Food, water and forensic laboratories clean their samples on small sorbent cartridges before analysis. By hand, one person conditions, loads, washes, dries and elutes cartridges all day. They need a bench robot for solid phase extraction, with its own solvent pump, that is loaded in the afternoon and finished by morning.

Samples stand in 16 x 100 or 16 x 150 mm tubes and fractions go into 16 x 100 mm tubes. Cartridges are the usual flanged 1, 3 and 6 ml sizes with male Luer outlets; the 6 ml size has a 13 mm bore. Solvents include methanol, acetonitrile, hexane and dichloromethane, in 500 ml GL45 bottles. Nitrogen, a network and 110 or 230 V mains are at the bench. Nothing of one sample may reach the next.

The maker builds laboratory instruments, with machining and sheet-metal shops, and expects to sell 100 a year. Tooling must pay back within two years, and its deburring tumbler takes only small parts.

| Need | Target or limit |
|---|---|
| Samples per load, each with its own cartridge and collection tube | at least 40 |
| Time for 40 samples, at one hour per cartridge | at most 14 h |
| Sample volume | up to 18 ml |
| Solvents on line | at least 6 |
| Pressure on the cartridge | up to 5 bar |
| Flow through each cartridge | up to 50 ml/min |
| Error of a 10 ml dose | at most 3% |
| Bench space, width x depth | 1,200 x 800 mm |
| Height, under a shelf | 750 mm |
| Mass without liquids | 60 kg |
| Mains power | 150 W |
| Stability | stands at 10° of tilt |
| Making cost | at most €14,000 |

# The design

**What one night asks of the machine**

1. **Four cartridges at a time.** Forty samples at one hour each take 40 h singly, 20 h in pairs and 10 h in fours. Threes need 14 runs, which leaves no time for rinsing within 14 h. Eight at a time would double every pressing and pumping force below, for speed that nobody asks for.

2. **Loads.** I size the cartridge seal for 5.5 bar, a tenth over the need. On a 13 mm bore that is 133 mm² x 0.55 N/mm² = 73 N per cap, or 292 N for four. The pump is sized for 10 bar, to leave pressure for the lines.

**Fitting it on the bench**

3. **The racks stand still and the head moves.** The five stations take 540 mm side by side. Moving them under a fixed head would need another 434 mm of travel. With a 283 mm pump cabinet that makes 1,257 mm, too wide.

4. **The pump cabinet stands beside the robot.** Behind it, the depth would be 564 + 412 = 976 mm. Under it, the height would be 642 + 250 = 892 mm. Both break the limits.

5. **One beam on two legs, with a cantilever arm.** A gantry would need a second beam in front, across the user's way to the racks. The one beam carries both racks and arm, so their heights share one datum. Long feet, with pads 350 mm apart, reach forward under the arm.

6. **Aluminium beam and arm.** Their sections are about 2,960 and 1,120 mm². In steel they would add 13 kg and bring 49 kg to 62 kg. Both are extruded: the beam's section includes a channel for the X drive and bosses for the end screws.

**Reaching tubes and holding caps down**

7. **Travels.** Stations and tube rows need 434 mm in X and 234 mm in Y; the axes give 436 and 238 mm. The needles can travel 162 mm; stopped 1 mm short of that, their side openings are within 3 mm of the floor of a 150 mm tube and their tips clear it. For 100 mm tubes a loose raised floor goes into the sample rack.

8. **Two upright drives in the tower.** One lowers a press foot onto four caps; the other pushes four needles through the foot into the caps. With one drive, nothing would hold the caps down while the needles withdraw. Both slides share one 300 mm rail, and at worst their blocks stay 4.5 mm apart. That keeps the tower low.

9. **Screws.** X and Y have a lead of 8 mm for speed. The upright screws have 2 mm and lock themselves, so the foot holds 292 N without motor torque and nothing falls when power fails. A thrust bearing under a 20 mm motor shelf takes the lift.

10. **The arm against the lift.** At the front row the lift acts about 300 mm from the X rail and tries to roll its block with 87 N m. I use a 42 mm wide rail; on a 15 mm rail the forces in the tracks would be nearly three times as great. The lift also acts 105 mm beside the arm's cell, a twist of 31 N m, so the cell is closed. A dowel and a diamond pin in each of the three joints from carriage to tower set the needles plumb.

11. **The seal.** An LDPE cap has a 2.3 mm lip for a 2.5 mm needle, and pressure tightens it. The cap is thrown away with its cartridge.

**Waste or fraction without another motor**

12. **The cartridges move.** Sixty hang in three polypropylene carriers, the 1 and 3 ml sizes in adapters. At the rear they drip into a trough; 138 mm further forward they stand over the collection tubes. Valves below would mean 60 parts to clean, and a motor per rack three more drives. Instead pins on the press drive enter the carrier and the Y axis drags it. Magnets hold it at both ends.

13. **The side plates relieve the guide rods.** The carrier's ledges lie 1 mm above the side plates. Once the 6 mm rods have bent by about that much, the plates take the rest of the press load.

**Pumping without carry-over**

14. **Four syringes on one drive.** Peristaltic tubing would not hold 10 bar or the dose. A 14.6 mm bore over a 60 mm stroke gives 167.4 x 60 = 10.0 ml. One motor in place of four serves the cost aim.

15. **A ball screw.** Four plungers at 10 bar need 670 N, and about 710 N with seal friction. At a lead of 2 mm and 90% efficiency that is 0.25 N m of the motor's 0.5. A plain screw at about 37% would need 0.6 N m.

16. **Samples stop in a 15 ml coil.** They are drawn 10 ml at a time behind an air gap, so they never enter a syringe. An 18 ml sample wets about 120 mm of needle; the rinse wells wash 137 mm.

17. **Wetted materials.** Syringes are borosilicate glass with PTFE tips and FFKM O-rings; the manifold is PCTFE; lines are PFA; needles are 316L. A sheet bay separates the syringes and their valves from the power supply and the controller board, with drip trays and rear hatches.

18. **A relief valve on each syringe.** A sensor between each syringe and its valve stops the pump, also when the valve stays shut. Should it fail, the motor's 0.5 N m could put over 80 bar on one blocked glass barrel. So a relief valve, also ahead of the solenoid valve, opens at 11 bar and lets off into the drip tray, which holds 50 ml against the 20 ml that the two syringes above it give in one stroke. A third stroke would overfill it, so the controller must also stop the pump when a sensor's reading does not follow the strokes; this is still to be programmed and tested. The pressure that it holds at the pump's full speed is to be tested.

**How 100 a year are made**

- Beam, arm and legs: extruded or box section, sawn and drilled.
- Arm bracket, slides, carriages and feet: milled aluminium, with round inside corners and few set-ups. Motor and bearing brackets: sawn from angle.
- Covers, cabinet and sample rack: laser-cut sheet, bent where needed. Large sheets do not fit the tumbler, so the edges of thin sheet that a hand meets are brushed to a 0.3 mm break.
- Carriers, troughs, rinse block and manifold: milled plastic, since 100 to 300 a year would not repay moulds. The wells, 139 mm deep below the basin, are gun drilled.
- Rods, plungers, tips and adapters: turned.
- Barrels: glass tube, flame-tooled and honed. Bottles: blown.
- Bottle caps and sealing caps: moulded, for thread, thin lips and numbers.
- Bought: motors with drivers, screws, rails, valves, selector, sensors, coils, fittings, power supply, router and fasteners. The listed 24 V loads add up to about 70 W, so one 120 W supply is enough.

**Order of assembly**

1. Join beam, legs and feet; fit the hangers.
2. Fit the X rail, drive and carriage; close the beam's ends.
3. Hook on the racks and rinse station.
4. Build the arm, set it on the X carriage's pins and screw it down; do the same with the tower on the Y carriage.
5. Build the pump on its own plate and screw it to the chassis, then add bay, supply and board; wire them and close the cabinet.
6. Fit drip trays, hatches, coils and lines; close tower and arm.
7. Stack the bottle tray, add bottles, teach positions, and test for leaks and earthing.

**Check against the brief**

- Samples: met, 52 tubes, 60 cartridges and 60 collection places.
- Time: 10 h if the hour per cartridge holds; to be tested.
- Sample volume: met, up to 20 ml in 150 mm tubes, in two draws.
- Solvents: met, eight bottles.
- Cartridge pressure: sized for 5.5 bar; the seal is to be tested. A blocked cartridge would see up to the relief valve's 11 bar, or 146 N per cap, so the pressure at which the sensors stop the pump must still be worked out.
- Flow: 50 ml/min needs 149 rpm at the pump; to be tested through the needle.
- Dose: 10.0 ml by geometry; the error is to be tested.
- Bench space: met without the guard, 1,001 x 625 mm, or about 700 mm deep with the cable loop behind; the guard must fit in the 100 mm of depth left.
- Height: met without the guard, 642 mm at the conduit elbow, and an estimated 670 mm over the conduit.
- Mass: met without the guard, 49 of 60 kg.
- Power: met by the ratings, about 70 W of loads on a 120 W supply for 100 to 240 V; 80 of the 150 W are left for the controller board and losses.
- Tilt: to be tested with the tower forward.
- Carry-over between samples: to be tested. As a carrier moves, its front rows pass over up to four other samples' open tubes, so a drip guard, or a blow-out before every move, must be worked out before release.
- Cost: not costed; parts and shop hours must be summed against €14,000. The single pump drive, the dragged carriers and milled instead of moulded plastics serve it.
- Tooling: payback within two years isn't shown; the extrusion dies and the moulds for caps and bottles must be priced against the work they save.

**Trade-offs I accept, save the first three**

- Safety of the hands is missed. The X and Y drives are set to stall at 60 N, but the needles can still pierce a hand, so before release the head's travel needs a guard that cuts the drives' power when it is opened. The model has none. Still to be worked out are a door through which the racks come out, its switch in the arm's 24 V line, and panels that clear the arm and its conduit within the 100 mm of depth, 80 mm of height and 11 kg that are left.
- Solvent vapour is open: the pump motor and valve coils share the syringes' bay, so its airing and the extraction over the machine must be worked out.
- Polypropylene can swell in hexane and dichloromethane, so troughs must drain and be rinsed. So can the LDPE caps. Both plastics need soaking tests, and a change of material if fit or seal suffers.
- Conical 17 x 120 mm tubes are too tall for the collection racks.
- The brushed edges depend on handwork.

design.py (build123d, millimetres) builds the pieces and their assembly, and ends with product, the parts list, where each made piece names the folder of its shop programs. Its other words: bodies: what moves as one, the first standing still; joins: how the copies of a body hold; joints: a tree, each at 0 in the pose drawn; stops: copies that meet at the end of a range; couples: gears, screws, belts and cables; followers: pushed along until they touch; order: each copy with the way it comes from, and how far; show: about six seconds of the product at work; carries: the load of its use; yearly: how many are made in a year; spec: the ratings, loads, sizes and flows of such a product; harnesses: wires and cables with their ends, holds and runs, cut to length. Part 1 of 4:

FILE: design.py
"""Four-channel solid phase extraction robot with its syringe pump module."""
from collections import namedtuple
from itertools import pairwise

from build123d import *


# Frame
DATUM = 212  # underside of beam and tower
BEAM_L, BEAM_D, BEAM_H, BEAM_WALL, BEAM_FLOOR, END_T, PORT_IN = 674, 110, 130, 4, 8, 3, 6
WEB_Y, X_RAIL_Z, CHANNEL_Z = 54, 92, 60  # the drive lies in a channel at the rear
LEG_W, LEG_D, LEG_WALL, LEG_Y, PLUG_H, TIE_Y = 30, 80, 3, 45, 25, 24
FOOT_W, FOOT_H, FOOT_TOE, FOOT_HEEL, PAD_H = 42, 18, 300, 85, 3
LEG_X, LEG_H = (BEAM_L - LEG_W) / 2, DATUM - FOOT_H - PAD_H
SKIN, EDGE_BREAK = 1.5, 0.3  # covers, and the cut edges that a hand meets

# Drives
X_RANGE, Y_RANGE, Z_RANGE, H_RANGE, STROKE = (-109, 327), (-197, 41), (-162, 0), (-21, 0), 60
RAIL_PITCH, BLOCK_L, BLOCK_H, BLOCK_HOLES = 40, 42.1, 16, (10, 12.5)  # MGN15C guides
LONG_BLOCK_L, LONG_HOLES = 58.8, (12.5, 12.5)  # MGN15H block of the press foot
WIDE_RAIL, WIDE_BLOCK, WIDE_ROWS, WIDE_HOLES, FLANGE_T = (42, 9.5), (73.8, 60), 11.5, (17.5, 22.5), 8  # MGW15H guide of X
X_RAIL_L, Y_RAIL_L, RAIL_L, PUMP_RAIL_L = 520, 285, 300, 107
SCREW_D, SCREW_H, FAST_LEAD, FINE_LEAD, NUT_HOLES, NUT_SUNK = 8, 31, 8, 2, 8, 8  # Tr8 screws
JOURNAL_D, BEARING_D, BEARING_SEAT, BEARING_W, DOWEL_D, DOWEL_L = 5, 16, 15.99, 5, 3, 12  # 625 bearings, ISO 2338 dowels
DIAMOND_SHANK, DIAMOND_D, DIAMOND_W, DIAMOND_LAND = 3.03, 2.96, 2, 0.5  # a diamond pin's press-in shank, and its head
BALL_NUT_HOLES, THRUST_BORE, THRUST_D, THRUST_W, THRUST_WEB, THRUST_BLOCK_L = (9.1, 5.25), 6, 14, 5, 4, 20  # the pump's 0802 nut and F6-14M bearings
BRACKET_W, BRACKET_H, BRACKET_FOOT, BRACKET_T, PILOT_D, SLIP = 44, 52, 28, 6, 22, 0.03
NEMA17, NEMA11, MOTOR_L = 15.5, 11.5, 60  # half the pitch of the flange holes
CARRIAGE_W, CARRIAGE_H, CARRIAGE_L, X_CARRIAGE_L, Y_CARRIAGE_REAR = 36, 32, 48, 90, 42

# Arm
ARM_X, ARM_Z, ARM_W, ARM_H, ARM_ROOT, ARM_L = -202, 354, 78, 61, 112, 490
ARM_BRACKET_T, ARM_RIB_T, ARM_CAP_L, Y_RAIL_X, Y_RAIL_Z, CELL_X, CELL_PORTS = 12, 26, 18, 10, 53, -27.5, (8, 51)
X_CARRIAGE_H = ARM_ROOT - WEB_Y - BLOCK_H

# Tower
TOWER_X, TOWER_Y, TOWER_W, TOWER_D, TOWER_H, TOP_T = -125, -85, 72, 46, 400, 4
SPINE_W, SPINE_T, NOTCH_X, SHELF_Z, MOTOR_SHELF_T, POST_X = 69, 8, 23, 276, 20, -27.5
DRIVE_X, DRIVE_Y, SLIDE_T, Z_SLIDE, Z_LUG, H_SLIDE, H_LUG = 18, -26, 8.5, 270, (-15, -3), 53, (-17, 17)
NEEDLE_D, NEEDLE_BORE, NEEDLE_L, NEEDLE_Y, BAR_Z, BAR_H, PRESS_Z, PRESS_H = 2.5, 1.5, 272, 32, 260, 16, 2, 17
PIN_D, PIN_AHEAD, PIN_Z = 5, 50, -13
OPENING_Z, POINT_L, FOOT_PIN_AHEAD = 0.8, 1.2, 10
HOSE_D, PORT_D, PORT_PITCH, PORT_DEPTH = 2.5, 6.35, 0.907, 7  # 1/4-28 flat-bottom ports

# Racks; their heights count from the beam's underside
PITCH, TUBE_HOLE, COLLECT_HOLE, SEAT_HOLE, SEAT_SINK = 20, 16.8, 17.4, 7, 0.8  # samples in 16 x 100 or 16 x 150 tubes, fractions in 16 x 100 or 17 x 100
COLUMNS = [PITCH * (i - 1.5) for i in range(4)]
RACK_XS, RINSE_X, RACK_W, SIDE_T, PLATE_T = [-17 + 109 * i for i in range(3)], -233, 100, 4, 8
RACK_FRONT, RACK_BACK, RACK_TOP, HANGER_X, HANGER_W, HOOK_Z, HOOK_LIP, HOOK_NOSE, HOOK_RAMP = -264, 2, -38, 38, 10, -7, 1.5, -4, 3
ROD_D, ROD_X, ROD_Z, CARRIER_L, CARRIER_H, CARRIER_TRAVEL = 6, 44, -31, 119, 15, 138
CARRIER_ROWS = [-24 - PITCH * i for i in range(5)]  # from the back plate
FRONT_GROOVE_L, FRONT_GROOVE_W, FRONT_GROOVE_Z, FRONT_GROOVE_DEPTH = 72, 2.5, 4.5, 0.8
MAGNET_D, MAGNET_H, MAGNET_X, MAGNET_Z, MAGNET_SUNK, MAGNET_FIT = 6, 3, -35, -1, 0.3, 0.1
Ware = namedtuple("Ware", "bore barrel flange length collar")  # a cartridge, and the collar of its adapter
ML6, ML3, ML1 = Ware(13, 15.5, 19, 61, 0), Ware(9, 11, 17, 61, 1.5), Ware(5.6, 7.6, 13, 55, 1.5)
CARTRIDGE_HOLE, WARE_FLANGE, CAP_NECK, CAP_SKIRT, CAP_LIP = 16, 1.5, 6.5, 14, 2
TROUGH_L, TROUGH_H, TROUGH_WALL, TROUGH_Z, DRAIN_Z, BARB_THREAD, SUMP_Y, SUMP_D = 127, 39, 4.5, -137, -130.5, 16, -24, 14
FALL = (-36, 6), (-102, 7.5)  # y and z of the trough's sloping floor
RINSE_TOP, RINSE_H, BASIN_H, WELL_D, WELL_H = -25, 150, 6, 6.5, 145
POST_L, SHELF_T, TRAY_T, CHEEK_T = 60, 5, 1, 2
RUNNER_Y, RUNNER_L, RUNNER_W, RUNNER_WALL, SLOT_H, DETENT_D, DETENT_BALL, DETENT_STROKE = -210, 84, 11, 8, 5.7, 6, 5, 1.5
SAMPLE_ROWS, TIERS, SAMPLE_FLOOR = [-14 - 19.5 * i for i in range(13)], (-121.5, -92.5, -41.5), -170.5
SAMPLE_POSTS = [(x, y) for x in (-PITCH, PITCH) for y in (-258, -4.5)]
RAISED_FLOOR_Y = -254, -8

# Pump module
CAB_X, CAB_Y, CAB_W, CAB_D, CAB_R = -516, -51, 280, 412, 25  # 26 clear of the arm at the end of X, for a finger
FLOOR_Z, CHASSIS_T, CAB_H, LID_T, TRAY_FOOT, TRAY_H, DECK_Z = 8, 2, 239, 3, 7, 144, 29.5
TRAY_Z, TAB_X, TAB_Y = FLOOR_Z + CAB_H + LID_T + TRAY_FOOT, 129, 95
STOP_Z, POWER_Z, BUTTON_HOLE = 36, 68, 16.3
FOOT_SEAT_D, FOOT_SEAT_H = 13, 1  # the tray's feet stand in the lid
BOTTLE_X, BOTTLE_PITCH, BOTTLE_D, BOTTLE_H, NECK_D, CAP_H, CAP_SEAL = 89, 95, 86, 176, 45, 26, 20.5
DIP_L, ELBOW_SOCKET, ELBOW_Z, ELBOW_OUT = 180, 4.5, 7, 10
CHANNELS, SYRINGE_H, SYRINGE_BORE, BARREL_D, BARREL_L, PLUNGER_L = (-70, -40, 40, 70), 24, 14.6, 18, 82, 79
TIP_L, TIP_THREAD, GROOVE_D, GROOVE, GASKET_T, GASKET_GAP, BARREL_LEAD = 18, (2, 12), 11.2, (12, 14.6), 1, 0.8, (0.5, 1.6)
MANIFOLD_L, MANIFOLD_D, MANIFOLD_H, MANIFOLD_Z, VALVE_PORT, RELIEF_Y = 170, 50, 30, 83, 9, -6.5
PUMP_X, PUMP_SPINE_T, STEM_W, COIL_ZS, COIL_L, LONG_NUT = 32, 15, 48, (100, 192, 146, 54), 55, 30
BAY_XS, BAY_Y, BAY_TABS, BAY_TAB_L, HATCH_X, HATCH_W, HATCH_Z = (-60.75, 120.75), 80, (60, 182), 14.5, 55, 60, (23, 206)
BULKHEAD_Y, BOARD_L, BOARD_W, BOARD_T, BOARD_HOLES = 20, 150, 80, 1.6, (70, 35)
SMA_D, SMA_PITCH, SMA_X, SMA_Z, SMA_GRIP, ANTENNA_L = 6.35, 0.706, 10, (3, 11), 4, 28  # the router's RP-SMA socket, 1/4-36

COARSE = {2.5: 0.45, 3: 0.5, 4: 0.7, 5: 0.8, 6: 1}
CLEARANCE = {2.5: 2.9, 3: 3.4, 4: 4.5, 5: 5.5, 6: 6.6}
FACING = {"+Z": Rot(0, 0, 0), "-Z": Rot(180, 0, 0), "+X": Rot(0, 90, 0), "-X": Rot(0, -90, 0), "+Y": Rot(-90, 0, 0), "-Y": Rot(90, 0, 0)}
CUT = Mode.SUBTRACT


def both(half, middle=0):
    return middle - half, middle + half


def spots(frame, facing, xs, ys, zs):
    """A grid of places in a frame, each with its z axis the way of `facing`."""
    xs, ys, zs = (v if isinstance(v, (list, tuple)) else [v] for v in (xs, ys, zs))
    return [frame * Pos(x, y, z) * FACING[facing] for x in xs for y in ys for z in zs]


def on(piece, facing, xs=0, ys=0, zs=0):
    """The same grid on every copy of a piece."""
    return [spot for frame in AT[piece] for spot in spots(frame, facing, xs, ys, zs)]


def rail_holes(length):
    count = round(length / RAIL_PITCH + 0.1)
    return [RAIL_PITCH * (i - (count - 1) / 2) for i in range(count)]


# An axis starts at its motor bracket: x runs along the rail, z away from the rail's seat.
Drive = namedtuple("Drive", "frame span carriage length")
X = Drive(Plane((217, WEB_Y, DATUM + X_RAIL_Z), (-1, 0, 0), (0, 1, 0)).location,
          X_RANGE[1] - X_RANGE[0] + X_CARRIAGE_L, X_RANGE[1] + X_CARRIAGE_L / 2, X_CARRIAGE_L)
Y = Drive(Plane((ARM_X + Y_RAIL_X, TOWER_Y + Y_CARRIAGE_REAR + Y_RANGE[1], ARM_Z + Y_RAIL_Z), (0, -1, 0), (0, 0, -1)).location,
          Y_RANGE[1] - Y_RANGE[0] + CARRIAGE_L, Y_RANGE[1] + CARRIAGE_L / 2, CARRIAGE_L)
BEAM, ARM, TOWER = Pos(0, 0, DATUM), Pos(ARM_X, ARM_ROOT, ARM_Z), Pos(TOWER_X, TOWER_Y, DATUM)
CABINET, TRAY, REAR = Pos(CAB_X, CAB_Y, 0), Pos(CAB_X, CAB_Y, TRAY_Z), Pos(CAB_X, CAB_Y + CAB_D / 2, 0)
PUMP = REAR * Pos(PUMP_X, -CHASSIS_T - PUMP_SPINE_T, 141)
P = Drive(Plane(PUMP.position, (0, 0, -1), (0, -1, 0)).location, STROKE + CARRIAGE_L, CARRIAGE_L / 2, CARRIAGE_L)
# From the motor's face to the shoulder, and the diameter and length of the journal beyond it
SPINDLES = {"X lead screw": (BRACKET_T + X.span, JOURNAL_D, 42), "Y lead screw": (BRACKET_T + Y.span, JOURNAL_D, 7),
            "Pump lead screw": (BRACKET_T + P.span, THRUST_BORE, THRUST_BLOCK_L + 2), "Tower lead screw": (SHELF_Z + MOTOR_SHELF_T - PLATE_T - 1, JOURNAL_D, 6.5)}
RACKS = [BEAM * Pos(x, 0, 0) for x in RACK_XS]
SAMPLES, RINSE = BEAM * Pos(TOWER_X, 0, 0), BEAM * Pos(RINSE_X, 0, 0)
COLLECT_Y = RACK_BACK + CARRIER_ROWS[2] - CARRIER_TRAVEL

# Where each copy stands
AT = {
    "Beam": [BEAM],
    "Foot": spots(Pos(), "+Z", both(LEG_X), LEG_Y, PAD_H),
    "Leg": spots(Pos(), "+Z", both(LEG_X), LEG_Y, PAD_H + FOOT_H),
    "Leg plug": spots(BEAM, "+Z", both(LEG_X), LEG_Y, -PLUG_H),
    "Left end plate": spots(BEAM, "-X", -BEAM_L / 2, BEAM_D / 2, BEAM_H / 2),
    "Right end plate": spots(BEAM, "+X", BEAM_L / 2, BEAM_D / 2, BEAM_H / 2),
    "Name plate": spots(BEAM, "-Y", -274, 0, 94),
    "Hole plug": spots(BEAM, "-Y", -278, 0, 51),
    "Cable shelf": [BEAM * Pos(-35, BEAM_D, 2)],
    "Drive bracket": [d.frame * Rot(0, 0, 180) for d in (X, Y, P)],
    "Bearing bracket": [d.frame * Pos(d.span, 0, 0) for d in (X, Y)],
    "Thrust block": [P.frame * Pos(P.span, 0, 0)],
    "X rail": [X.frame * Pos(X.span / 2, 0, 0)],
    "Y rail": [Y.frame * Pos(Y.span / 2, 0, 0)],
    "Rail": [TOWER * Plane((0, 0, RAIL_L / 2), (0, 0, 1), (0, 1, 0)).location],
    "Pump rail": [P.frame * Pos(P.span / 2, 0, 0)],
    "X carriage": [X.frame * Pos(X.carriage, 0, BLOCK_H)],
    "Y carriage": [Pos(ARM_X + Y_RAIL_X, TOWER_Y, ARM_Z + Y_RAIL_Z - BLOCK_H)],
    "Plunger yoke": [P.frame * Pos(P.carriage, 0, BLOCK_H)],
    "Stepper motor": [d.frame * Pos(-BRACKET_T, 0, SCREW_H) * FACING["+X"] for d in (X, Y)],
    "Pump motor": spots(P.frame, "+X", -BRACKET_T, 0, SCREW_H),
    "Handwheel": spots(BEAM, "-X", -BEAM_L / 2 - END_T - 1, WEB_Y + SCREW_H, X_RAIL_Z),
    "Arm spine": [ARM], "Arm bracket": [ARM], "Arm cover": [ARM], "Arm cap": [ARM * Pos(0, -ARM_L, 0)],
    "Conduit gland": [ARM * Pos(Y_RAIL_X, -22, ARM_H - 2)],
    "Arm bushing": spots(ARM, "+Y", -2, ARM_BRACKET_T, 21),
    "Tower spine": [TOWER], "Tower cover": [TOWER], "Tower floor": [TOWER],
    "Motor shelf": [TOWER * Pos(0, 0, SHELF_Z)],
    "Tower top": [TOWER * Pos(0, 0, TOWER_H)],
    "Conduit elbow": [TOWER * Pos(0, DRIVE_Y, TOWER_H + TOP_T)],
    "Grommet": spots(TOWER, "+Y", [x / 2 for x in COLUMNS], 0, 366),
    "Tower motor": spots(TOWER, "-Z", (DRIVE_X, -DRIVE_X), DRIVE_Y, SHELF_Z + MOTOR_SHELF_T),
    "Needle slide": [TOWER * Pos(0, 0, Z_SLIDE)], "Press slide": [TOWER * Pos(0, 0, H_SLIDE)],
    "Needle bar": [TOWER * Pos(0, NEEDLE_Y, BAR_Z)],
    "Press foot": [TOWER * Pos(0, NEEDLE_Y, PRESS_Z)],
    "Drag pin": [TOWER * Pos(0, NEEDLE_Y - PIN_AHEAD, PIN_Z)], "Foot pin": [TOWER * Pos(0, NEEDLE_Y - FOOT_PIN_AHEAD, PIN_Z)],
    "Hanger": [rack * Pos(x, 0, 0) for rack in (*RACKS, SAMPLES, RINSE) for x in both(HANGER_X)],
    "Back plate": [rack * Pos(0, RACK_BACK, 0) for rack in (*RACKS, SAMPLES, RINSE)],
    "Left side plate": [rack * Pos(-RACK_W / 2, 0, 0) for rack in RACKS],
    "Right side plate": [rack * Pos(RACK_W / 2, 0, 0) for rack in RACKS],
    "Front plate": [rack * Pos(0, RACK_BACK - CARRIER_L - CARRIER_TRAVEL, ROD_Z) for rack in RACKS],
    "Carrier": [rack * Pos(0, RACK_BACK, ROD_Z) for rack in RACKS],
    "Trough": [rack * Pos(0, RACK_BACK, TROUGH_Z) for rack in RACKS],
    "Runner": [rack * Pos(0, RUNNER_Y, TROUGH_Z) * Rot(0, 0, turn) * Pos(-RACK_W / 2, 0, 0) for rack in RACKS for turn in (0, 180)],
    "Collection shelf": [rack * Pos(0, COLLECT_Y, TROUGH_Z) for rack in RACKS],
    "Collection tray": [rack * Pos(0, COLLECT_Y, TROUGH_Z - POST_L) for rack in RACKS],
    "Drain barb": [rack * Pos(0, RACK_BACK, DRAIN_Z) * FACING["+Y"] for rack in (*RACKS, RINSE)],
    "Sample side": spots(SAMPLES, "+Z", (-RACK_W / 2 - SKIN, RACK_W / 2), 0, 0),
    "Sample floor": [SAMPLES * Pos(0, 0, SAMPLE_FLOOR)],
    "Sample shelf": spots(SAMPLES, "+Z", 0, 0, TIERS),
    "Sample post": [SAMPLES * Pos(x, y, SAMPLE_FLOOR) for x, y in SAMPLE_POSTS],
    "Raised floor": [SAMPLES * Pos(0, 0, TIERS[0] + SKIN)],
    "Sample tube": spots(SAMPLES, "+Z", COLUMNS, SAMPLE_ROWS[0], TIERS[0] + 2 * SKIN - SEAT_SINK),
    "Rinse cheek": spots(RINSE, "+Z", (-RACK_W / 2 - CHEEK_T, RACK_W / 2), 0, 0),
    "Rinse block": [RINSE * Pos(0, RACK_BACK, RINSE_TOP)],
    "Chassis": [CABINET * Pos(0, 0, FLOOR_Z)], "Cabinet shell": [CABINET * Pos(0, 0, FLOOR_Z)],
    "Cabinet trim": [CABINET * Pos(0, 0, FLOOR_Z - CHASSIS_T)],
    "Cabinet lid": [CABINET * Pos(0, 0, FLOOR_Z + CAB_H)],
    "Bulkhead": [CABINET * Pos(0, BULKHEAD_Y, FLOOR_Z)],
    "Emergency stop": spots(CABINET, "-Y", 0, -CAB_D / 2 - SKIN, STOP_Z),
    "Power switch": spots(CABINET, "-Y", 0, -CAB_D / 2 - SKIN, POWER_Z),
    "Mains inlet": spots(REAR, "+Y", -106, 0, 212),
    "Earth stud": spots(REAR, "-Y", -83, 0, 222),
    "Pump bay": [CABINET * Pos(0, 0, FLOOR_Z)],
    "Pump hatch": spots(REAR, "+Z", both(HATCH_X, PUMP_X), 0, 0),
    "Drip tray": spots(REAR, "+Z", both(HATCH_X, PUMP_X), -8, FLOOR_Z),
    "Holding coil": spots(REAR, "+Y", PUMP_X, 0, COIL_ZS),
    "Lead grommet": [spot for xs, z in ((CHANNELS, 216), (CHANNELS, 178), ([8], 168))
                     for spot in spots(CABINET, "+Y", [PUMP_X + 0.9 * x for x in xs], BAY_Y, z)],
    "Earth tab": spots(CABINET, "+Z", 80, (-130, -70), FLOOR_Z) + spots(CABINET, "-X", CAB_W / 2 - SKIN, -130, 80),
    "Lid earth tab": spots(CABINET, "-Z", 20, -100, FLOOR_Z + CAB_H),
    "Selector valve": spots(REAR, "+Y", -92, -CHASSIS_T, 150),
    "Gas regulator": spots(REAR, "+Y", -112, 0, 85),
    "Bus socket": spots(REAR, "+Y", -76, 0, 95),
    "Router": spots(REAR, "+Y", -92, -CHASSIS_T, 42),
    "Pump spine": [PUMP], "Manifold": [PUMP * Pos(0, 0, MANIFOLD_Z)],
    "Tray shell": [TRAY], "Tray trim": [TRAY], "Tray deck": [TRAY * Pos(0, 0, DECK_Z)], "Tray top": [TRAY * Pos(0, 0, TRAY_H)],
    "Bottle": spots(TRAY, "+Z", both(BOTTLE_X), [BOTTLE_PITCH * (i - 1.5) for i in range(4)], DECK_Z),
}
AT["Foot pad"] = on("Foot", "+Z", 0, (20 - FOOT_TOE, FOOT_HEEL - 15))
AT["Tie rod"], AT["Tie rod nut"] = on("Foot", "-Z", 0, both(TIE_Y), 0.5), on("Foot", "-Z", 0, both(TIE_Y), 8)
AT["X block"] = on("X carriage", "+Z", 0, 0, -BLOCK_H)
AT["Rail block"] = [*(d.frame * Pos(d.carriage, 0, 0) for d in (Y, P)), *on("Rail", "+Z", Z_SLIDE - RAIL_L / 2)]
AT["Long rail block"] = on("Rail", "+Z", H_SLIDE - RAIL_L / 2)
*CARRIAGE_NUTS, PUMP_NUT = (d.frame * Pos(d.carriage + d.length / 2 - NUT_SUNK, 0, SCREW_H) * FACING["+X"] for d in (X, Y, P))
AT["Lead nut"] = CARRIAGE_NUTS + on("Needle slide", "+Z", DRIVE_X, DRIVE_Y, Z_LUG[1]) + on("Press slide", "+Z", -DRIVE_X, DRIVE_Y, H_LUG[1])
AT["Ball nut"] = [PUMP_NUT]
AT["Bearing"] = on("Bearing bracket", "+X", 0, 0, SCREW_H)
AT["Pump thrust bearing"] = on("Thrust block", "+X", (0, THRUST_W + THRUST_WEB), 0, SCREW_H)
AT["Spindle nut"] = on("Thrust block", "+X", 2 * THRUST_W + THRUST_WEB, 0, SCREW_H)
AT["X lead screw"], AT["Y lead screw"] = AT["Stepper motor"][:1], AT["Stepper motor"][1:]
AT["Pump lead screw"], AT["Tower lead screw"], AT["Bearing ring"] = AT["Pump motor"], AT["Tower motor"], AT["Bearing"]
AT["Thrust bearing"] = on("Motor shelf", "-Z", -DRIVE_X, DRIVE_Y)  # keeps the caps' lift out of the motor
AT["Thrust collar"] = on("Thrust bearing", "+Z", 0, 0, 5)
AT["Set screw"] = on("Handwheel", "+Y", 0, JOURNAL_D / 2 + 12, 5)
AT["Needle"] = AT["Needle tip"] = on("Needle bar", "+Z", COLUMNS, 0, PORT_DEPTH - NEEDLE_L)
AT["Guide rod"] = on("Front plate", "+Y", both(ROD_X))
# Pairs of magnets draw a carrier against the back plate or the front plate
AT["Magnet"] = [carrier * Pos(MAGNET_X, y, MAGNET_Z) * FACING[facing] * Pos(0, 0, -MAGNET_SUNK - MAGNET_H) for carrier in AT["Carrier"]
                for y, facing in ((0, "-Y"), (0, "+Y"), (-CARRIER_L, "-Y"), (-CARRIER_L - CARRIER_TRAVEL, "+Y"))]
ROW = spots(AT["Carrier"][0], "+Z", COLUMNS, CARRIER_ROWS[0], CARRIER_H - 7)  # one row of ware, with each size in it
AT["Cartridge"], AT["Adapter 3 ml"], AT["Adapter 1 ml"] = ROW[:2], ROW[2:3], ROW[3:]
AT["Cartridge 3 ml"], AT["Cartridge 1 ml"] = on("Adapter 3 ml", "+Z", 0, 0, ML3.collar), on("Adapter 1 ml", "+Z", 0, 0, ML1.collar)
WARE_SIZES = "", " 3 ml", " 1 ml"
AT |= {f"Sealing cap{size}": on(f"Cartridge{size}", "+Z", 0, 0, WARE_FLANGE) for size in WARE_SIZES}
AT["Collection tube"] = spots(AT["Collection tray"][0], "+Z", COLUMNS, 2 * PITCH, -SEAT_SINK)
AT["Collection post"] = on("Collection tray", "+Z", both(PITCH), (-52, 30))
AT["Detent"] = AT["Detent ball"] = on("Runner", "-X", RUNNER_WALL, 0, SLOT_H / 2)[::2]
AT["Rinse lid"] = AT["Rinse block"]
AT["Cabinet foot"] = on("Chassis", "+Z", both(116), both(184), -CHASSIS_T)
AT["Tray foot"] = on("Tray shell", "+Z", both(TAB_X), both(165))
AT["Stop button"], AT["Power button"] = AT["Emergency stop"], AT["Power switch"]
AT["Panel nut"] = [*(spot for unit in ("Emergency stop", "Power switch") for spot in on(unit, "-Z", 0, 0, -2 * SKIN)),
                   *(spot for unit in ("Gas regulator", "Bus socket") for spot in on(unit, "-Z", 0, 0, -CHASSIS_T))]
AT["Antenna"] = on("Router", "+Z", SMA_X, 0, SMA_Z[1] - SMA_GRIP)
AT["Lock washer"] = on("Earth stud", "+Z", 0, 0, (CHASSIS_T, CHASSIS_T + 4.5))
AT["Earth nut"] = on("Lock washer", "+Z", 0, 0, 0.5)
AT["Power supply"] = on("Bulkhead", "-Y", 25, -CHASSIS_T, 72)
AT["Controller board"] = [AT["Bulkhead"][0] * Plane((30, 8, 172), (-1, 0, 0), (0, 1, 0)).location]
AT["Standoff"] = on("Controller board", "+Z", both(BOARD_HOLES[0]), both(BOARD_HOLES[1]), -10)
AT["Syringe head"] = on("Manifold", "+Z", CHANNELS, -SYRINGE_H, -MANIFOLD_H / 2 - 6)
AT["Syringe barrel"] = on("Syringe head", "+Z", 0, 0, -GASKET_GAP - BARREL_L)
AT["Barrel gasket"] = on("Syringe head", "+Z", 0, 0, -GASKET_GAP / 2)
AT["Drain gasket"] = on("Drain barb", "+Z", 0, 0, GASKET_GAP / 2)
AT["Plunger tip"] = on("Syringe head", "+Z", 0, 0, -1 - TIP_L)
AT["Plunger O-ring"] = on("Plunger tip", "+Z", 0, 0, sum(GROOVE) / 2)
AT["Plunger"] = on("Plunger tip", "+Z", 0, 0, -PLUNGER_L)
AT["Twin valve"] = on("Manifold", "-Y", CHANNELS, -MANIFOLD_D)
AT["Pressure sensor"] = on("Manifold", "-Z", CHANNELS, 7 - MANIFOLD_D, -MANIFOLD_H / 2)  # between syringe and valve, so a shut valve trips it too
AT["Relief valve"] = on("Manifold", "-Z", CHANNELS, RELIEF_Y, -MANIFOLD_H / 2)  # behind the syringes, and lets off into the drip trays
NEEDLE_PORTS = on("Needle bar", "-Z", COLUMNS) + on("Needle bar", "+Z", COLUMNS, 0, BAR_H)
PUMP_PORTS = on("Manifold", "+Y", [x + VALVE_PORT for x in CHANNELS]) + on("Manifold", "+Y", 0, 0, VALVE_PORT)
SELECTOR_PORTS = [Rot(0, 0, 36 * i - 198) * Pos(16, 0, 20) for i in range(10)] + [Pos(0, 0, 20)]  # 8 solvents, air, gas, common
COIL_PORTS = [Pos(0, -15, COIL_L), Pos(15, 0, COIL_L)]  # from the pump, to the needle
AT["Fitting"] = (NEEDLE_PORTS + [AT["Selector valve"][0] * port for port in SELECTOR_PORTS[:8] + SELECTOR_PORTS[9:]]
                 + [coil * port for port in COIL_PORTS for coil in AT["Holding coil"]])
AT["Long fitting"] = PUMP_PORTS
AT["Bottle cap"] = on("Bottle", "+Z", 0, 0, BOTTLE_H)
AT["Line elbow"] = on("Bottle cap", "+Z", 0, 0, CAP_H - CAP_SEAL)
AT["Dip tube"] = on("Line elbow", "+Z", 0, 0, ELBOW_SOCKET - DIP_L)
AT["Port plug"] = on("Manifold", "-X", -MANIFOLD_L / 2, -SYRINGE_H, VALVE_PORT)
AT["Tie mount"] = [*on("Cable shelf", "+Z", (-245, -130, -50), 36.5, SKIN), *on("Arm bracket", "+Y", 7, ARM_RIB_T, -28),
                   *on("Beam", "+Y", (-90, 100, 290), BEAM_D, 50), *on("Bulkhead", "-Y", -95, -CHASSIS_T, (97, 57)),
                   *(spot * Rot(0, 0, 90) for spot in on("Tray top", "+Z", 0, (-45, 50, 145, 195), LID_T))]

# Screw sets: the screw, the thickness that it clamps, where each head bears, and how deep it is sunk
Screws = namedtuple("Screws", "name grip spots sunk", defaults=[0])
BLOCK_SCREWS = lambda block, grip: spots(AT["Rail block"][block], "+Z", both(BLOCK_HOLES[0]), both(BLOCK_HOLES[1]), BLOCK_H + grip)
SIDE_SCREWS = lambda racks, t, ys, zs: [s for rack in racks for way, x in zip(("-X", "+X"), both(RACK_W / 2 + t)) for s in spots(rack, way, x, ys, zs)]
BACK_EDGE = RACK_BACK + PLATE_T / 2, (-44, -56, -125)
SCREWS = {
    "plug": Screws("Cap screw M6x35", PLUG_H, on("Leg plug", "-Z", 0, both(12))),
    "leg": Screws("Button screw M4x8", LEG_WALL, on("Leg", "-Y", 0, -LEG_D / 2, LEG_H - 8)),
    "ends": Screws("Flat screw M3x10", END_T, [s for end in ("Left end plate", "Right end plate") for s in on(end, "+Z", both(BEAM_H / 2 - PORT_IN), both(BEAM_D / 2 - PORT_IN), END_T)]),
    "cable shelf": Screws("Button screw M4x8", SKIN, on("Cable shelf", "+Y", (-230, 0, 230), SKIN, 18)),
    "x rail": Screws("Cap screw M4x10", 5, on("X rail", "+Z", rail_holes(X_RAIL_L), both(WIDE_ROWS), 5), 4.5),
    "y rail": Screws("Cap screw M3x10", 5.5, on("Y rail", "+Z", rail_holes(Y_RAIL_L), 0, 5.5), 4.5),
    "tower rail": Screws("Cap screw M3x10", 5.5, on("Rail", "+Z", rail_holes(RAIL_L), 0, 5.5), 4.5),
    "pump rail": Screws("Cap screw M3x10", 5.5, on("Pump rail", "+Z", rail_holes(PUMP_RAIL_L), 0, 5.5), 4.5),
    "brackets": Screws("Button screw M4x12", BRACKET_T, [s for end in ("Drive bracket", "Bearing bracket") for s in on(end, "+Z", 16, both(14), BRACKET_T)]),
    "thrust block": Screws("Cap screw M5x25", 14, on("Thrust block", "+Z", 7, both(16.5), 14), 30),
    "motors": Screws("Flat screw M3x10", BRACKET_T, [s for motor in ("Stepper motor", "Pump motor") for s in on(motor, "+Z", both(NEMA17), both(NEMA17), BRACKET_T)]),
    "nuts": Screws("Cap screw M3x10", 3.5, on("Lead nut", "+Z", both(NUT_HOLES), 0, 3.5)),
    "ball nut": Screws("Cap screw M3x10", 4, on("Ball nut", "+Z", *map(both, BALL_NUT_HOLES), 4)),
    "x carriage": Screws("Cap screw M4x12", FLANGE_T, on("X carriage", "+Z", *map(both, WIDE_HOLES), FLANGE_T)),
    "y carriage": Screws("Cap screw M3x35", CARRIAGE_H, BLOCK_SCREWS(0, CARRIAGE_H), 27),
    "yoke": Screws("Cap screw M3x35", CARRIAGE_H, BLOCK_SCREWS(1, CARRIAGE_H)),
    "needle slide": Screws("Cap screw M3x8", 4.5, BLOCK_SCREWS(2, 4.5), 4),
    "press slide": Screws("Cap screw M3x12", SLIDE_T, on("Long rail block", "+Z", *map(both, LONG_HOLES), BLOCK_H + SLIDE_T)),
    "arm": Screws("Cap screw M5x25", 14, on("X carriage", "+Z", both(24), both(10), X_CARRIAGE_H + 14), ARM_RIB_T - 14),
    "arm root": Screws("Cap screw M6x35", 18, on("Arm spine", "+Y", CELL_X, 18, CELL_PORTS), ARM_RIB_T - 18),
    "arm cover": Screws("Button screw M3x6", SKIN, on("Arm cover", "-X", -ARM_W / 2, (-40, -250), 30)),
    "arm cap": Screws("Button screw M4x8", SKIN, on("Arm cap", "-X", -ARM_W / 2, -9, 13) + on("Arm cap", "+X", ARM_W / 2, -9, 13)),
    "tower": Screws("Cap screw M5x16", SPINE_T, on("Tower spine", "-Y", POST_X, -SPINE_T, (135, 154, 173))),
    "tower floor": Screws("Cap screw M3x16", SPINE_T, on("Tower floor", "+Y", both(DRIVE_X + 2), 0, 3.5)),
    "motor shelf": Screws("Cap screw M4x16", SPINE_T, on("Motor shelf", "+Y", both(21), 0, (4, 13))),
    "tower motors": Screws("Cap screw M2.5x12", PLATE_T, on("Tower motor", "+Z", both(NEMA11), both(NEMA11), PLATE_T), MOTOR_SHELF_T - PLATE_T),
    "needle bar": Screws("Cap screw M4x16", 8.5, on("Needle bar", "+Y", both(PITCH), 1, Z_SLIDE - BAR_Z), 6),
    "press foot": Screws("Cap screw M4x25", 17, on("Press foot", "-Z", both(7.5), -11.5, PRESS_H), PRESS_H),
    "tower cover": Screws("Button screw M3x6", SKIN, on("Tower cover", "-X", -TOWER_W / 2, -SPINE_T / 2, (75, 240, 380))),
    "tower top": Screws("Flat screw M3x10", TOP_T, on("Tower top", "+Z", both(25), -SPINE_T / 2 - 0.5, TOP_T)),
    "hangers": Screws("Cap screw M4x20", 14, on("Hanger", "-Z", 0, (18, 60), -14)),
    "rack back": Screws("Flat screw M3x10", SIDE_T, SIDE_SCREWS(RACKS, SIDE_T, *BACK_EDGE)),
    "rack front": Screws("Flat screw M3x10", SIDE_T, SIDE_SCREWS(RACKS, SIDE_T, RACK_FRONT + 5, (-48, -60))),
    "runners": Screws("Flat screw M3x10", SIDE_T, on("Runner", "-X", -SIDE_T, both(30), -9)),
    "rods": Screws("Button screw M3x16", PLATE_T, on("Guide rod", "-Z", 0, 0, -PLATE_T)),
    "troughs": Screws("Cap screw M4x16", PLATE_T, [s for i in (0, 1, 2, 4) for s in spots(AT["Back plate"][i], "+Y", both(30), PLATE_T, -108)]),
    "post feet": Screws("Button screw M3x6", TRAY_T, on("Collection post", "-Z", 0, 0, -TRAY_T)),
    "post heads": Screws("Flat screw M3x10", SHELF_T, on("Collection post", "+Z", 0, 0, POST_L + SHELF_T)),
    "sample rack": Screws("Button screw M3x6", SKIN, SIDE_SCREWS([SAMPLES], SKIN, *BACK_EDGE)),
    "rinse cheeks": Screws("Button screw M3x8", CHEEK_T, SIDE_SCREWS([RINSE], CHEEK_T, *BACK_EDGE)),
    "rinse lid": Screws("Flat screw M3x10", LID_T, on("Rinse lid", "+Z", both(30), -7, LID_T)),
    "shell": Screws("Button screw M3x6", CHASSIS_T, on("Chassis", "-Z", both(TAB_X), both(150), -CHASSIS_T)),
    "lid": Screws("Button screw M3x8", LID_T, on("Cabinet lid", "+Z", both(TAB_X), both(TAB_Y), LID_T) + on("Cabinet lid", "+Z", (-80, 30), (BULKHEAD_Y - 14, CAB_D / 2 - 14), LID_T)),
    "bulkhead": Screws("Button screw M3x6", CHASSIS_T, on("Bulkhead", "-Z", both(90), -14, -CHASSIS_T)),
    "supply": Screws("Button screw M3x6", CHASSIS_T, on("Power supply", "-Z", both(39), 0, -CHASSIS_T)),
    "board": Screws("Button screw M3x6", BOARD_T, on("Standoff", "+Z", 0, 0, 10 + BOARD_T)),
    "inlet": Screws("Button screw M3x8", 3, on("Mains inlet", "+Z", both(18), 0, 3)),
    "selector": Screws("Button screw M3x6", CHASSIS_T, on("Selector valve", "+Z", both(20), both(20), CHASSIS_T)),
    "router": Screws("Button screw M3x6", CHASSIS_T, on("Router", "+Z", both(24), 0, CHASSIS_T)),
    "pump": Screws("Button screw M4x12", CHASSIS_T, on("Pump spine", "+Y", both(17), PUMP_SPINE_T + CHASSIS_T, (-64, MANIFOLD_Z))),
    "bay": Screws("Button screw M3x6", CHASSIS_T, on("Pump bay", "+Y", (BAY_XS[0] - 9, BAY_XS[1] + 9), CAB_D / 2, BAY_TABS)),
    "hatches": Screws("Button screw M3x8", SKIN, on("Pump hatch", "+Y", 0, SKIN, (HATCH_Z[0] - 5.5, HATCH_Z[1] + 7))),
    "coils": Screws("Cap screw M4x16", CHASSIS_T + 4, on("Holding coil", "+Z", 0, 0, 4), COIL_L - 4),
    "manifold": Screws("Flat screw M4x30", PUMP_SPINE_T, on("Manifold", "+Y", both(70, -8), PUMP_SPINE_T, both(9))),  # beside the relief valves' ports
    "plungers": Screws("Cap screw M4x20", 12, on("Plunger", "-Z", 0, 0, -12)),
    "valves": Screws("Cap screw M3x16", 10, on("Twin valve", "+Z", 9, 9, 10) + on("Twin valve", "+Z", -9, -9, 10)),
    "tray top": Screws("Flat screw M3x6", LID_T, on("Tray top", "+Z", both(TAB_X), both(TAB_Y), LID_T)),
}
STANDARDS = {"Cap": "ISO4762", "Button": "ISO7380", "Flat": "ISO10642"}
SCREW_COPIES = {}
for role, screw_set in SCREWS.items():
    before = len(AT.setdefault(screw_set.name, []))
    AT[screw_set.name] += screw_set.spots
    SCREW_COPIES[role] = [f"{screw_set.name}-{before + i + 1}" for i in range(len(screw_set.spots))]


def behind(role, sheet):
    return [spot * Pos(0, 0, -SCREWS[role].grip - sheet) * FACING["-Z"] for spot in SCREWS[role].spots]


# Sheet that is too thin to tap takes clinch nuts
CLINCHED = {"Cabinet shell": behind("shell", SKIN) + behind("lid", SKIN)[:4], "Tray shell": behind("tray top", SKIN),
            "Bulkhead": behind("bulkhead", CHASSIS_T) + behind("lid", CHASSIS_T)[4::2], "Pump bay": behind("bay", SKIN),
            "Chassis": behind("inlet", CHASSIS_T) + behind("lid", CHASSIS_T)[5::2] + behind("hatches", CHASSIS_T)[::2]}
CLINCH_SHEETS, AT["Clinch nut"] = zip(*((sheet, place) for sheet, places in CLINCHED.items() for place in places))

# Dowels set the needles plumb and the motors in line with their rails: the piece that each is pressed into, and its place on the joint's face
BRACKET_DOWELS = on("Drive bracket", "+Z", 23.5, both(17.5))
DOWELLED = {"Beam": BRACKET_DOWELS[:2], "Arm spine": BRACKET_DOWELS[2:4] + on("Arm spine", "+Y", both(21, Y_RAIL_X), 0, Y_RAIL_Z + 3),
            "Pump spine": BRACKET_DOWELS[4:] + on("Thrust block", "+Z", 15, both(8)),
            "X carriage": on("X carriage", "+Z", both(33), 0, X_CARRIAGE_H), "Y carriage": on("Tower spine", "-Y", POST_X, 0, (126, 182))}
DOWEL_SEATS, DOWELS = zip(*((piece, place * Pos(0, 0, -DOWEL_L / 2)) for piece, places in DOWELLED.items() for place in places))
# Each pair is a round dowel and a diamond pin, whose lands stand across the line between the two
AT["Dowel"] = DOWELS[::2]
AT["Diamond pin"] = [Plane(pin.position, pin.position - dowel.position, pin.z_axis.direction).location for dowel, pin in zip(DOWELS[::2], DOWELS[1::2])]
PIN_SEATS = {f"{pin}-{n}": seat for pin in ("Dowel", "Diamond pin") for n, seat in enumerate(DOWEL_SEATS[::2], 1)}


# Features; each works on the open builder

def outline(*corners, mode=Mode.ADD):
    """A polygon of corners (u, v) or (u, v, radius)."""
    face = Face(Wire.make_polygon([corner[:2] for corner in corners]))
    for u, v, radius in (corner for corner in corners if len(corner) == 3):
        face = face.fillet_2d(radius, [face.vertices().sort_by_distance((u, v, 0))[0]])
    add(face, mode=mode)


def rect(us, vs, radius=0):
    return [(u, v, radius) if radius else (u, v) for u, v in ((us[0], vs[0]), (us[1], vs[0]), (us[1], vs[1]), (us[0], vs[1]))]


def mirrored(*half):
    return [*half, *((-u, *rest) for u, *rest in reversed(half))]


def folded(t, *line, radius=None):
    """The section of a sheet with square bends, from its middle line."""
    normals = [(Vector(b) - Vector(a)).normalized().cross(Vector(0, 0, 1)) for a, b in pairwise(line)]
    sides = []
    for half in both(t / 2):
        bends = [(*tuple(Vector(p) + (a + b) * half)[:2], (radius or t) + t * (a.cross(b).Z * half > 0)) for p, (a, b) in zip(line[1:], pairwise(normals))]
        sides.append([tuple(Vector(line[0]) + normals[0] * half)[:2], *bends, tuple(Vector(line[-1]) + normals[-1] * half)[:2]])
    return sides[0] + sides[1][::-1]


def prism(axis, span, corners, mode=Mode.ADD):
    """Sketches an outline (y z, x z or x y) and extrudes it over a span of the axis."""
    low, high = sorted(span)
    with BuildSketch({"X": Plane.YZ.offset(low), "Y": Plane.XZ.offset(-high), "Z": Plane.XY.offset(low)}[axis]) as section:
        outline(*corners)
    extrude(section.sketch, high - low, mode=mode)


def block(xs, ys, zs, radius=0, mode=Mode.ADD):
    prism("Z", zs, rect(xs, ys, radius), mode)


def turned(*corners):
    """Revolves a section of (radius, z) corners."""
    with BuildSketch(Plane.XZ) as section:
        outline(*corners)
    revolve(section.sketch, Axis.Z)


def rounds(d, span, places=((0, 0),), mode=Mode.ADD):
    """A cylinder at each place, over a span of its z axis."""
    with Locations(*places), Locations((0, 0, sum(span) / 2)):
        Cylinder(d / 2, abs(span[1] - span[0]), mode=mode)


def holes(d, span, places=((0, 0),)):
    rounds(d, span, places, CUT)


def countersinks(d, places):
    with Locations(*places):
        Cone(0, d / 2, d / 2, align=(Align.CENTER, Align.CENTER, Align.MAX), mode=CUT)


def grid(xs, ys):
    return [(x, y) for x in xs for y in ys]


def seen_from(piece, places):
    return [AT[piece][0].inverse() * place for place in places]


def screw_size(name):
    return [float(size) for size in name.rpartition("M")[2].split("x")]


def clearance_holes(piece, *roles):
    for name, grip, places, sunk in (SCREWS[role] for role in roles):
        d, places = screw_size(name)[0], seen_from(piece, places)
        holes(CLEARANCE[d], (-grip, 0), places)
        if sunk:
            holes({2.5: 5.2, 3: 6.5, 4: 8, 5: 10, 6: 11}[d], (0, sunk), places)
        if name.startswith("Flat"):
            countersinks(2.25 * d, places)


def tapped_holes(piece, *roles, through=0):
    """Blind, with room past the screw's tip, or through a wall of the given thickness."""
    for name, grip, places, _ in (SCREWS[role] for role in roles):
        (d, length), places = screw_size(name), seen_from(piece, places)
        depth = grip + through if through else length + 2 * COARSE[d]
        holes(d, (-depth, -grip), places)
        if not through:
            holes(d - COARSE[d], (-depth - 2 * COARSE[d], -depth), places)


def dowel_holes(piece, through=0):
    """Reamed, with the drilled hole running on, or through the whole of a given depth."""
    places, depth = seen_from(piece, DOWELS), through or DOWEL_L / 2 + 1
    holes(DOWEL_D, both(depth, DOWEL_L / 2), places)
    if not through:
        holes(DOWEL_D - 0.2, both(depth + 1.5, DOWEL_L / 2), places)


def clinch_holes(piece):
    holes(4.2, (-CHASSIS_T, 0), seen_from(piece, CLINCHED[piece]))


def magnet_seats(piece, play):
    holes(MAGNET_D + play, (0, MAGNET_H + MAGNET_SUNK), seen_from(piece, AT["Magnet"]))


def fluid_ports(places):
    holes(PORT_D, (-5.5, 0), places)
    holes(5.5, (-PORT_DEPTH, 0), places)


# Frame

def make_beam():
    inner, top = BEAM_D - BEAM_WALL, BEAM_H - 6
    boss = 2 * PORT_IN - 1
    with BuildPart() as beam:
        prism("X", both(BEAM_L / 2), [(0, 0, 2), (BEAM_D, 0, 2), (BEAM_D, CHANNEL_Z, 1), (WEB_Y, CHANNEL_Z, 2), (WEB_Y, top, 2), (BEAM_D - boss, top, 1),
                                      (BEAM_D - boss, BEAM_H - boss, 3), (BEAM_D, BEAM_H - boss, 1), (BEAM_D, BEAM_H, 2), (0, BEAM_H, 2)])
        prism("X", both(BEAM_L / 2), [(BEAM_WALL, boss, 1), (boss, boss, 1), (boss, BEAM_FLOOR, 1), (BEAM_D - boss, BEAM_FLOOR, 1), (BEAM_D - boss, boss, 1),
                                      (inner, boss, 1), (inner, CHANNEL_Z - BEAM_WALL, 2), (WEB_Y - 6, CHANNEL_Z - BEAM_WALL, 6), (WEB_Y - 6, top, 2), (boss, top, 1),
                                      (boss, BEAM_H - boss, 3), (BEAM_WALL, BEAM_H - boss, 1)], CUT)
        tapped_holes("Beam", "plug", "hangers", through=BEAM_FLOOR)
        tapped_holes("Beam", "x rail", "brackets", through=6)
        tapped_holes("Beam", "cable shelf", through=BEAM_WALL)
        tapped_holes("Beam", "ends")
        dowel_holes("Beam", through=6)
        holes(3, (-BEAM_WALL, 0), seen_from("Beam", AT["Tie mount"]))
        holes(22, (-BEAM_WALL, 0), seen_from("Beam", AT["Hole plug"]))
    return beam.part


def make_foot():
    with BuildPart() as foot:
        prism("X", both(FOOT_W / 2), [(-FOOT_TOE, 0, 1), (FOOT_HEEL, 0, 1), (FOOT_HEEL, 10, 3), (45, FOOT_H), (-45, FOOT_H), (-FOOT_TOE, 9, 2)])
        holes(CLEARANCE[6], (0, FOOT_H), grid([0], both(TIE_Y)))  # tie rods
        holes(18, (0, FOOT_H), seen_from("Foot", AT["Tie rod nut"]))
    return foot.part


def make_leg():
    with BuildPart() as leg:
        with BuildSketch():
            RectangleRounded(LEG_W, LEG_D, 4)
            offset(amount=-LEG_WALL, mode=CUT)
        extrude(amount=LEG_H)
        clearance_holes("Leg", "leg")
    return leg.part


def make_leg_plug():
    with BuildPart() as plug:
        block(both(LEG_W / 2 - LEG_WALL - 0.2), (LEG_WALL - LEG_D / 2, LEG_D / 2 - LEG_WALL - 0.4), (0, PLUG_H), 2)
        clearance_holes("Leg plug", "plug")
        holes(6, (0, PLUG_H), grid([0], both(TIE_Y)))
        tapped_holes("Leg plug", "leg")
    return plug.part


def make_right_end_plate():
    with BuildPart() as plate:
        block(both(BEAM_H / 2), both(BEAM_D / 2), (0, END_T), 2)
        clearance_holes("Right end plate", "ends")
    return plate.part


def make_left_end_plate():
    with BuildPart() as plate:
        add(make_right_end_plate())
        holes(JOURNAL_D + 2, both(10), seen_from("Left end plate", AT["Handwheel"]))
    return plate.part


def make_name_plate():
    with BuildPart() as plate:
        block(both(36), both(10), (0, SKIN), 1)
    return plate.part


def make_cable_shelf():  # carries the arm's cable loop
    with BuildPart() as shelf:
        prism("X", both(265), folded(SKIN, (SKIN / 2, 26), (SKIN / 2, SKIN / 2), (54, SKIN / 2), (54, 16)))
        clearance_holes("Cable shelf", "cable shelf")
        holes(3, (-SKIN, 0), seen_from("Cable shelf", AT["Tie mount"]))
    return shelf.part


# Drives

SCREW_AXIS = spots(Pos(), "+X", 0, 0, SCREW_H)


def bracket_angle():
    prism("Y", both(BRACKET_W / 2), [(0, 0), (BRACKET_FOOT, 0), (BRACKET_FOOT, BRACKET_T), (BRACKET_T, BRACKET_T), (BRACKET_T, BRACKET_H), (0, BRACKET_H)])


def make_drive_bracket():  # takes a NEMA 17 pilot, and stops the carriage
    with BuildPart() as bracket:
        bracket_angle()
        holes(PILOT_D, (0, BRACKET_T), SCREW_AXIS)
        clearance_holes("Drive bracket", "brackets", "motors")
        dowel_holes("Drive bracket", through=BRACKET_T)
    return bracket.part


def make_bearing_bracket():  # takes a 625 bearing against a shoulder, and stops the carriage
    with BuildPart() as bracket:
        bracket_angle()
        holes(BEARING_SEAT, (0, BEARING_W), SCREW_AXIS)
        holes(BEARING_D - 3, (0, BRACKET_T), SCREW_AXIS)
        clearance_holes("Bearing bracket", "brackets")
    return bracket.part


def make_thrust_block():  # the pump screw's shoulder and nut clamp a thrust bearing on each side of its web
    with BuildPart() as housing:
        block((0, THRUST_BLOCK_L), both(STEM_W / 2), (0, 44), 2)
        holes(THRUST_D + 0.2, (0, THRUST_W), SCREW_AXIS)
        holes(THRUST_BORE + 1, (0, THRUST_BLOCK_L), SCREW_AXIS)
        holes(THRUST_D + 0.2, (THRUST_W + THRUST_WEB, THRUST_BLOCK_L), SCREW_AXIS)
        holes(18, (2 * THRUST_W + THRUST_WEB, THRUST_BLOCK_L), SCREW_AXIS)
        clearance_holes("Thrust block", "thrust block")
        dowel_holes("Thrust block")
    return housing.part


def nut_seat(piece, nut="Lead nut", role="nuts", body=10.5, flange=23):
    nuts = seen_from(piece, AT[nut])
    holes(body, (-X_CARRIAGE_L, 0), nuts)
    holes(flange, (0, NUT_SUNK), nuts)
    tapped_holes(piece, role)


def make_x_carriage():
    with BuildPart() as carriage:
        block(both(X_CARRIAGE_L / 2), both(CARRIAGE_W / 2), (0, X_CARRIAGE_H), 2)
        block(both(X_CARRIAGE_L / 2), both(WIDE_BLOCK[1] / 2 - 2), (0, FLANGE_T), 2)
        nut_seat("X carriage")
        clearance_holes("X carriage", "x carriage")
        tapped_holes("X carriage", "arm")
        dowel_holes("X carriage")
    return carriage.part


def make_y_carriage():  # reaches under the arm's cover to the tower
    half, depth = CARRIAGE_W / 2, -59
    with BuildPart() as carriage:
        prism("Y", (0, 15), [(-half, 0), (-half, depth), (47, depth, 3), (47, 9, 2), (32, 9, 2), (32, -41, 6), (half, -41, 6), (half, 0)])
        block(both(half), (Y_CARRIAGE_REAR - CARRIAGE_L, Y_CARRIAGE_REAR), (depth, 0))
        nut_seat("Y carriage")
        clearance_holes("Y carriage", "y carriage")
        tapped_holes("Y carriage", "tower")
        dowel_holes("Y carriage", through=15)
    return carriage.part


def make_handwheel():  # sets the origin of X; a smooth disc, so that it catches nothing as it runs
    with BuildPart() as wheel:
        turned((JOURNAL_D / 2, 0), (17, 0), (18, 1), (18, 9), (17, 10), (JOURNAL_D / 2, 10))
        holes(4, (-13.5, 5), seen_from("Handwheel", AT["Set screw"]))
    return wheel.part


# Arm

def make_arm_spine():  # a closed cell against twisting, and a flange for the rail
    left, right = both(10, CELL_X)
    with BuildPart() as spine:
        prism("Y", (-ARM_L, 0), [(left, 0, 2), (right, 0, 2), (right, Y_RAIL_Z, 3), (37, Y_RAIL_Z, 1), (37, ARM_H - 2, 2), (left, ARM_H - 2, 2)])
        prism("Y", (-ARM_L, 0), rect(both(6, CELL_X), (15, 44), 2), CUT)
        holes(5, (-ARM_L, 0), spots(Pos(), "+Y", CELL_X, 0, CELL_PORTS))
        tapped_holes("Arm spine", "arm root")
        tapped_holes("Arm spine", "y rail", "brackets", through=6)
        dowel_holes("Arm spine", through=8)
        tapped_holes("Arm spine", "arm cover", through=4)
        holes(16, (-6, 0), seen_from("Arm spine", AT["Conduit gland"]))  # M16 x 1.5
    return spine.part


def make_arm_bracket():  # its thick part carries the caps' lift from the arm's cell to the carriage
    half = ARM_W / 2 - 2
    neck = [(-half, ARM_H - 2, 2), (-half, -20, 6), (5, -70, 6), (85, -70, 4), (85, -18, 4), (24, -18, 7)]
    with BuildPart() as bracket:
        prism("Y", (0, ARM_BRACKET_T), [*neck, (24, 0, 7), (half, 0, 2), (half, ARM_H - 2, 2)])
        prism("Y", (0, ARM_RIB_T), [*neck, (24, -8), (12, 5, 6), (-16, 5, 14), (-16, ARM_H - 2, 2)])
        clearance_holes("Arm bracket", "arm", "arm root")
        dowel_holes("Arm bracket")
        holes(20, (-ARM_BRACKET_T, 0), seen_from("Arm bracket", AT["Arm bushing"]))
        holes(3, (-6, 0), seen_from("Arm bracket", AT["Tie mount"]))
        holes(2.5, (-8, 0), seen_from("Arm bracket", AT["Tie mount"]))
    return bracket.part

def make_arm_cover():
    side, top = (ARM_W - SKIN) / 2, ARM_H - SKIN / 2
    with BuildPart() as cover:
        prism("Y", (-ARM_L - ARM_CAP_L, ARM_BRACKET_T), folded(SKIN, *mirrored((side, 0), (side, top))))
        clearance_holes("Arm cover", "arm cover", "arm cap")
        block(both(12, Y_RAIL_X), (-34, 30), (ARM_H - SKIN, ARM_H), 11, CUT)  # slides round the conduit's gland
    return cover.part


def make_arm_cap():
    half = ARM_W / 2
    plug = half - SKIN - 0.15  # room for two coats
    with BuildPart() as cap:
        prism("Y", (-ARM_CAP_L - 3, -ARM_CAP_L), mirrored((half, 0), (half, ARM_H, 3)))
        prism("Y", (-ARM_CAP_L, 0), mirrored((plug, 0), (plug, ARM_H - 2, 2)))
        prism("Y", (-ARM_CAP_L, 0), rect(both(24), (5, ARM_H - 7), 8), CUT)
        tapped_holes("Arm cap", "arm cap")
    return cap.part


# Tower

def make_tower_spine():  # the ends of its two notches stop the slides
    with BuildPart() as spine:
        block((-SPINE_W / 2, SPINE_W / 2 - 0.5), (-SPINE_T, 0), (0, TOWER_H))
        for side, z, (low, high), travel in ((1, Z_SLIDE, Z_LUG, Z_RANGE), (-1, H_SLIDE, H_LUG, H_RANGE)):
            block((side * NOTCH_X, side * SPINE_W), (-SPINE_T, 0), (z + low + travel[0], z + high), mode=CUT)
        clearance_holes("Tower spine", "tower", "tower floor", "motor shelf")
        tapped_holes("Tower spine", "tower rail", through=SPINE_T)
        tapped_holes("Tower spine", "tower cover", "tower top")
        dowel_holes("Tower spine", through=SPINE_T)
        holes(5.5, (-SPINE_T, 0), seen_from("Tower spine", AT["Grommet"]))
    return spine.part


TOWER_INSIDE = mirrored((SPINE_W / 2 - 0.5, -SPINE_T), (SPINE_W / 2 - 0.5, 2 - TOWER_D, 3))
TOWER_SCREWS = grid(both(DRIVE_X), [DRIVE_Y])


def make_tower_floor():  # the plain bearing of both screws' journals, closed below so that nothing falls on the samples
    with BuildPart() as floor:
        prism("Z", (0, PLATE_T), TOWER_INSIDE)
        holes(JOURNAL_D + 0.1, (2, PLATE_T), TOWER_SCREWS)
        holes(PIN_D + 0.5, (0, 60), seen_from("Tower floor", AT["Drag pin"]))
        tapped_holes("Tower floor", "tower floor")
    return floor.part


def make_motor_shelf():  # takes two NEMA 11 flanges, and the caps' lift on two rows of screws
    with BuildPart() as shelf:
        prism("Z", (0, MOTOR_SHELF_T), TOWER_INSIDE)
        holes(SCREW_D + 2, (0, MOTOR_SHELF_T), TOWER_SCREWS)
        holes(PILOT_D + 0.2, (0, 2), seen_from("Motor shelf", AT["Tower motor"]))
        clearance_holes("Motor shelf", "tower motors")
        tapped_holes("Motor shelf", "motor shelf")
    return shelf.part


def slide_body(side, lug, reach):
    """Reaches from its block round one side of the spine to its nut."""
    rear = BLOCK_H + SLIDE_T
    corners = [(-reach, BLOCK_H), (NOTCH_X + 1, BLOCK_H, 6), (NOTCH_X + 1, -13, 6), (-5, -13, 2), (-5, -38, 3), (33, -38, 3), (33, rear, 3), (-reach, rear)]
    prism("Z", lug, [(side * x, *rest) for x, *rest in corners])
    holes(10.5, lug, [(side * DRIVE_X, DRIVE_Y)])


def make_needle_slide():
    reach = PITCH + 5
    with BuildPart() as slide:
        slide_body(1, Z_LUG, reach)
        prism("Y", (BLOCK_H, BLOCK_H + SLIDE_T), mirrored((reach, Z_LUG[0]), (reach, 5), (17, 5), (17, -Z_LUG[0])))
        clearance_holes("Needle slide", "needle slide")
        tapped_holes("Needle slide", "nuts")
        tapped_holes("Needle slide", "needle bar", through=SLIDE_T)
    return slide.part


def make_press_slide():
    with BuildPart() as slide:
        slide_body(-1, H_LUG, 18)
        holes(PIN_D, H_LUG, [(0, NEEDLE_Y - PIN_AHEAD)])
        clearance_holes("Press slide", "press slide")
        tapped_holes("Press slide", "nuts", "press foot")
    return slide.part
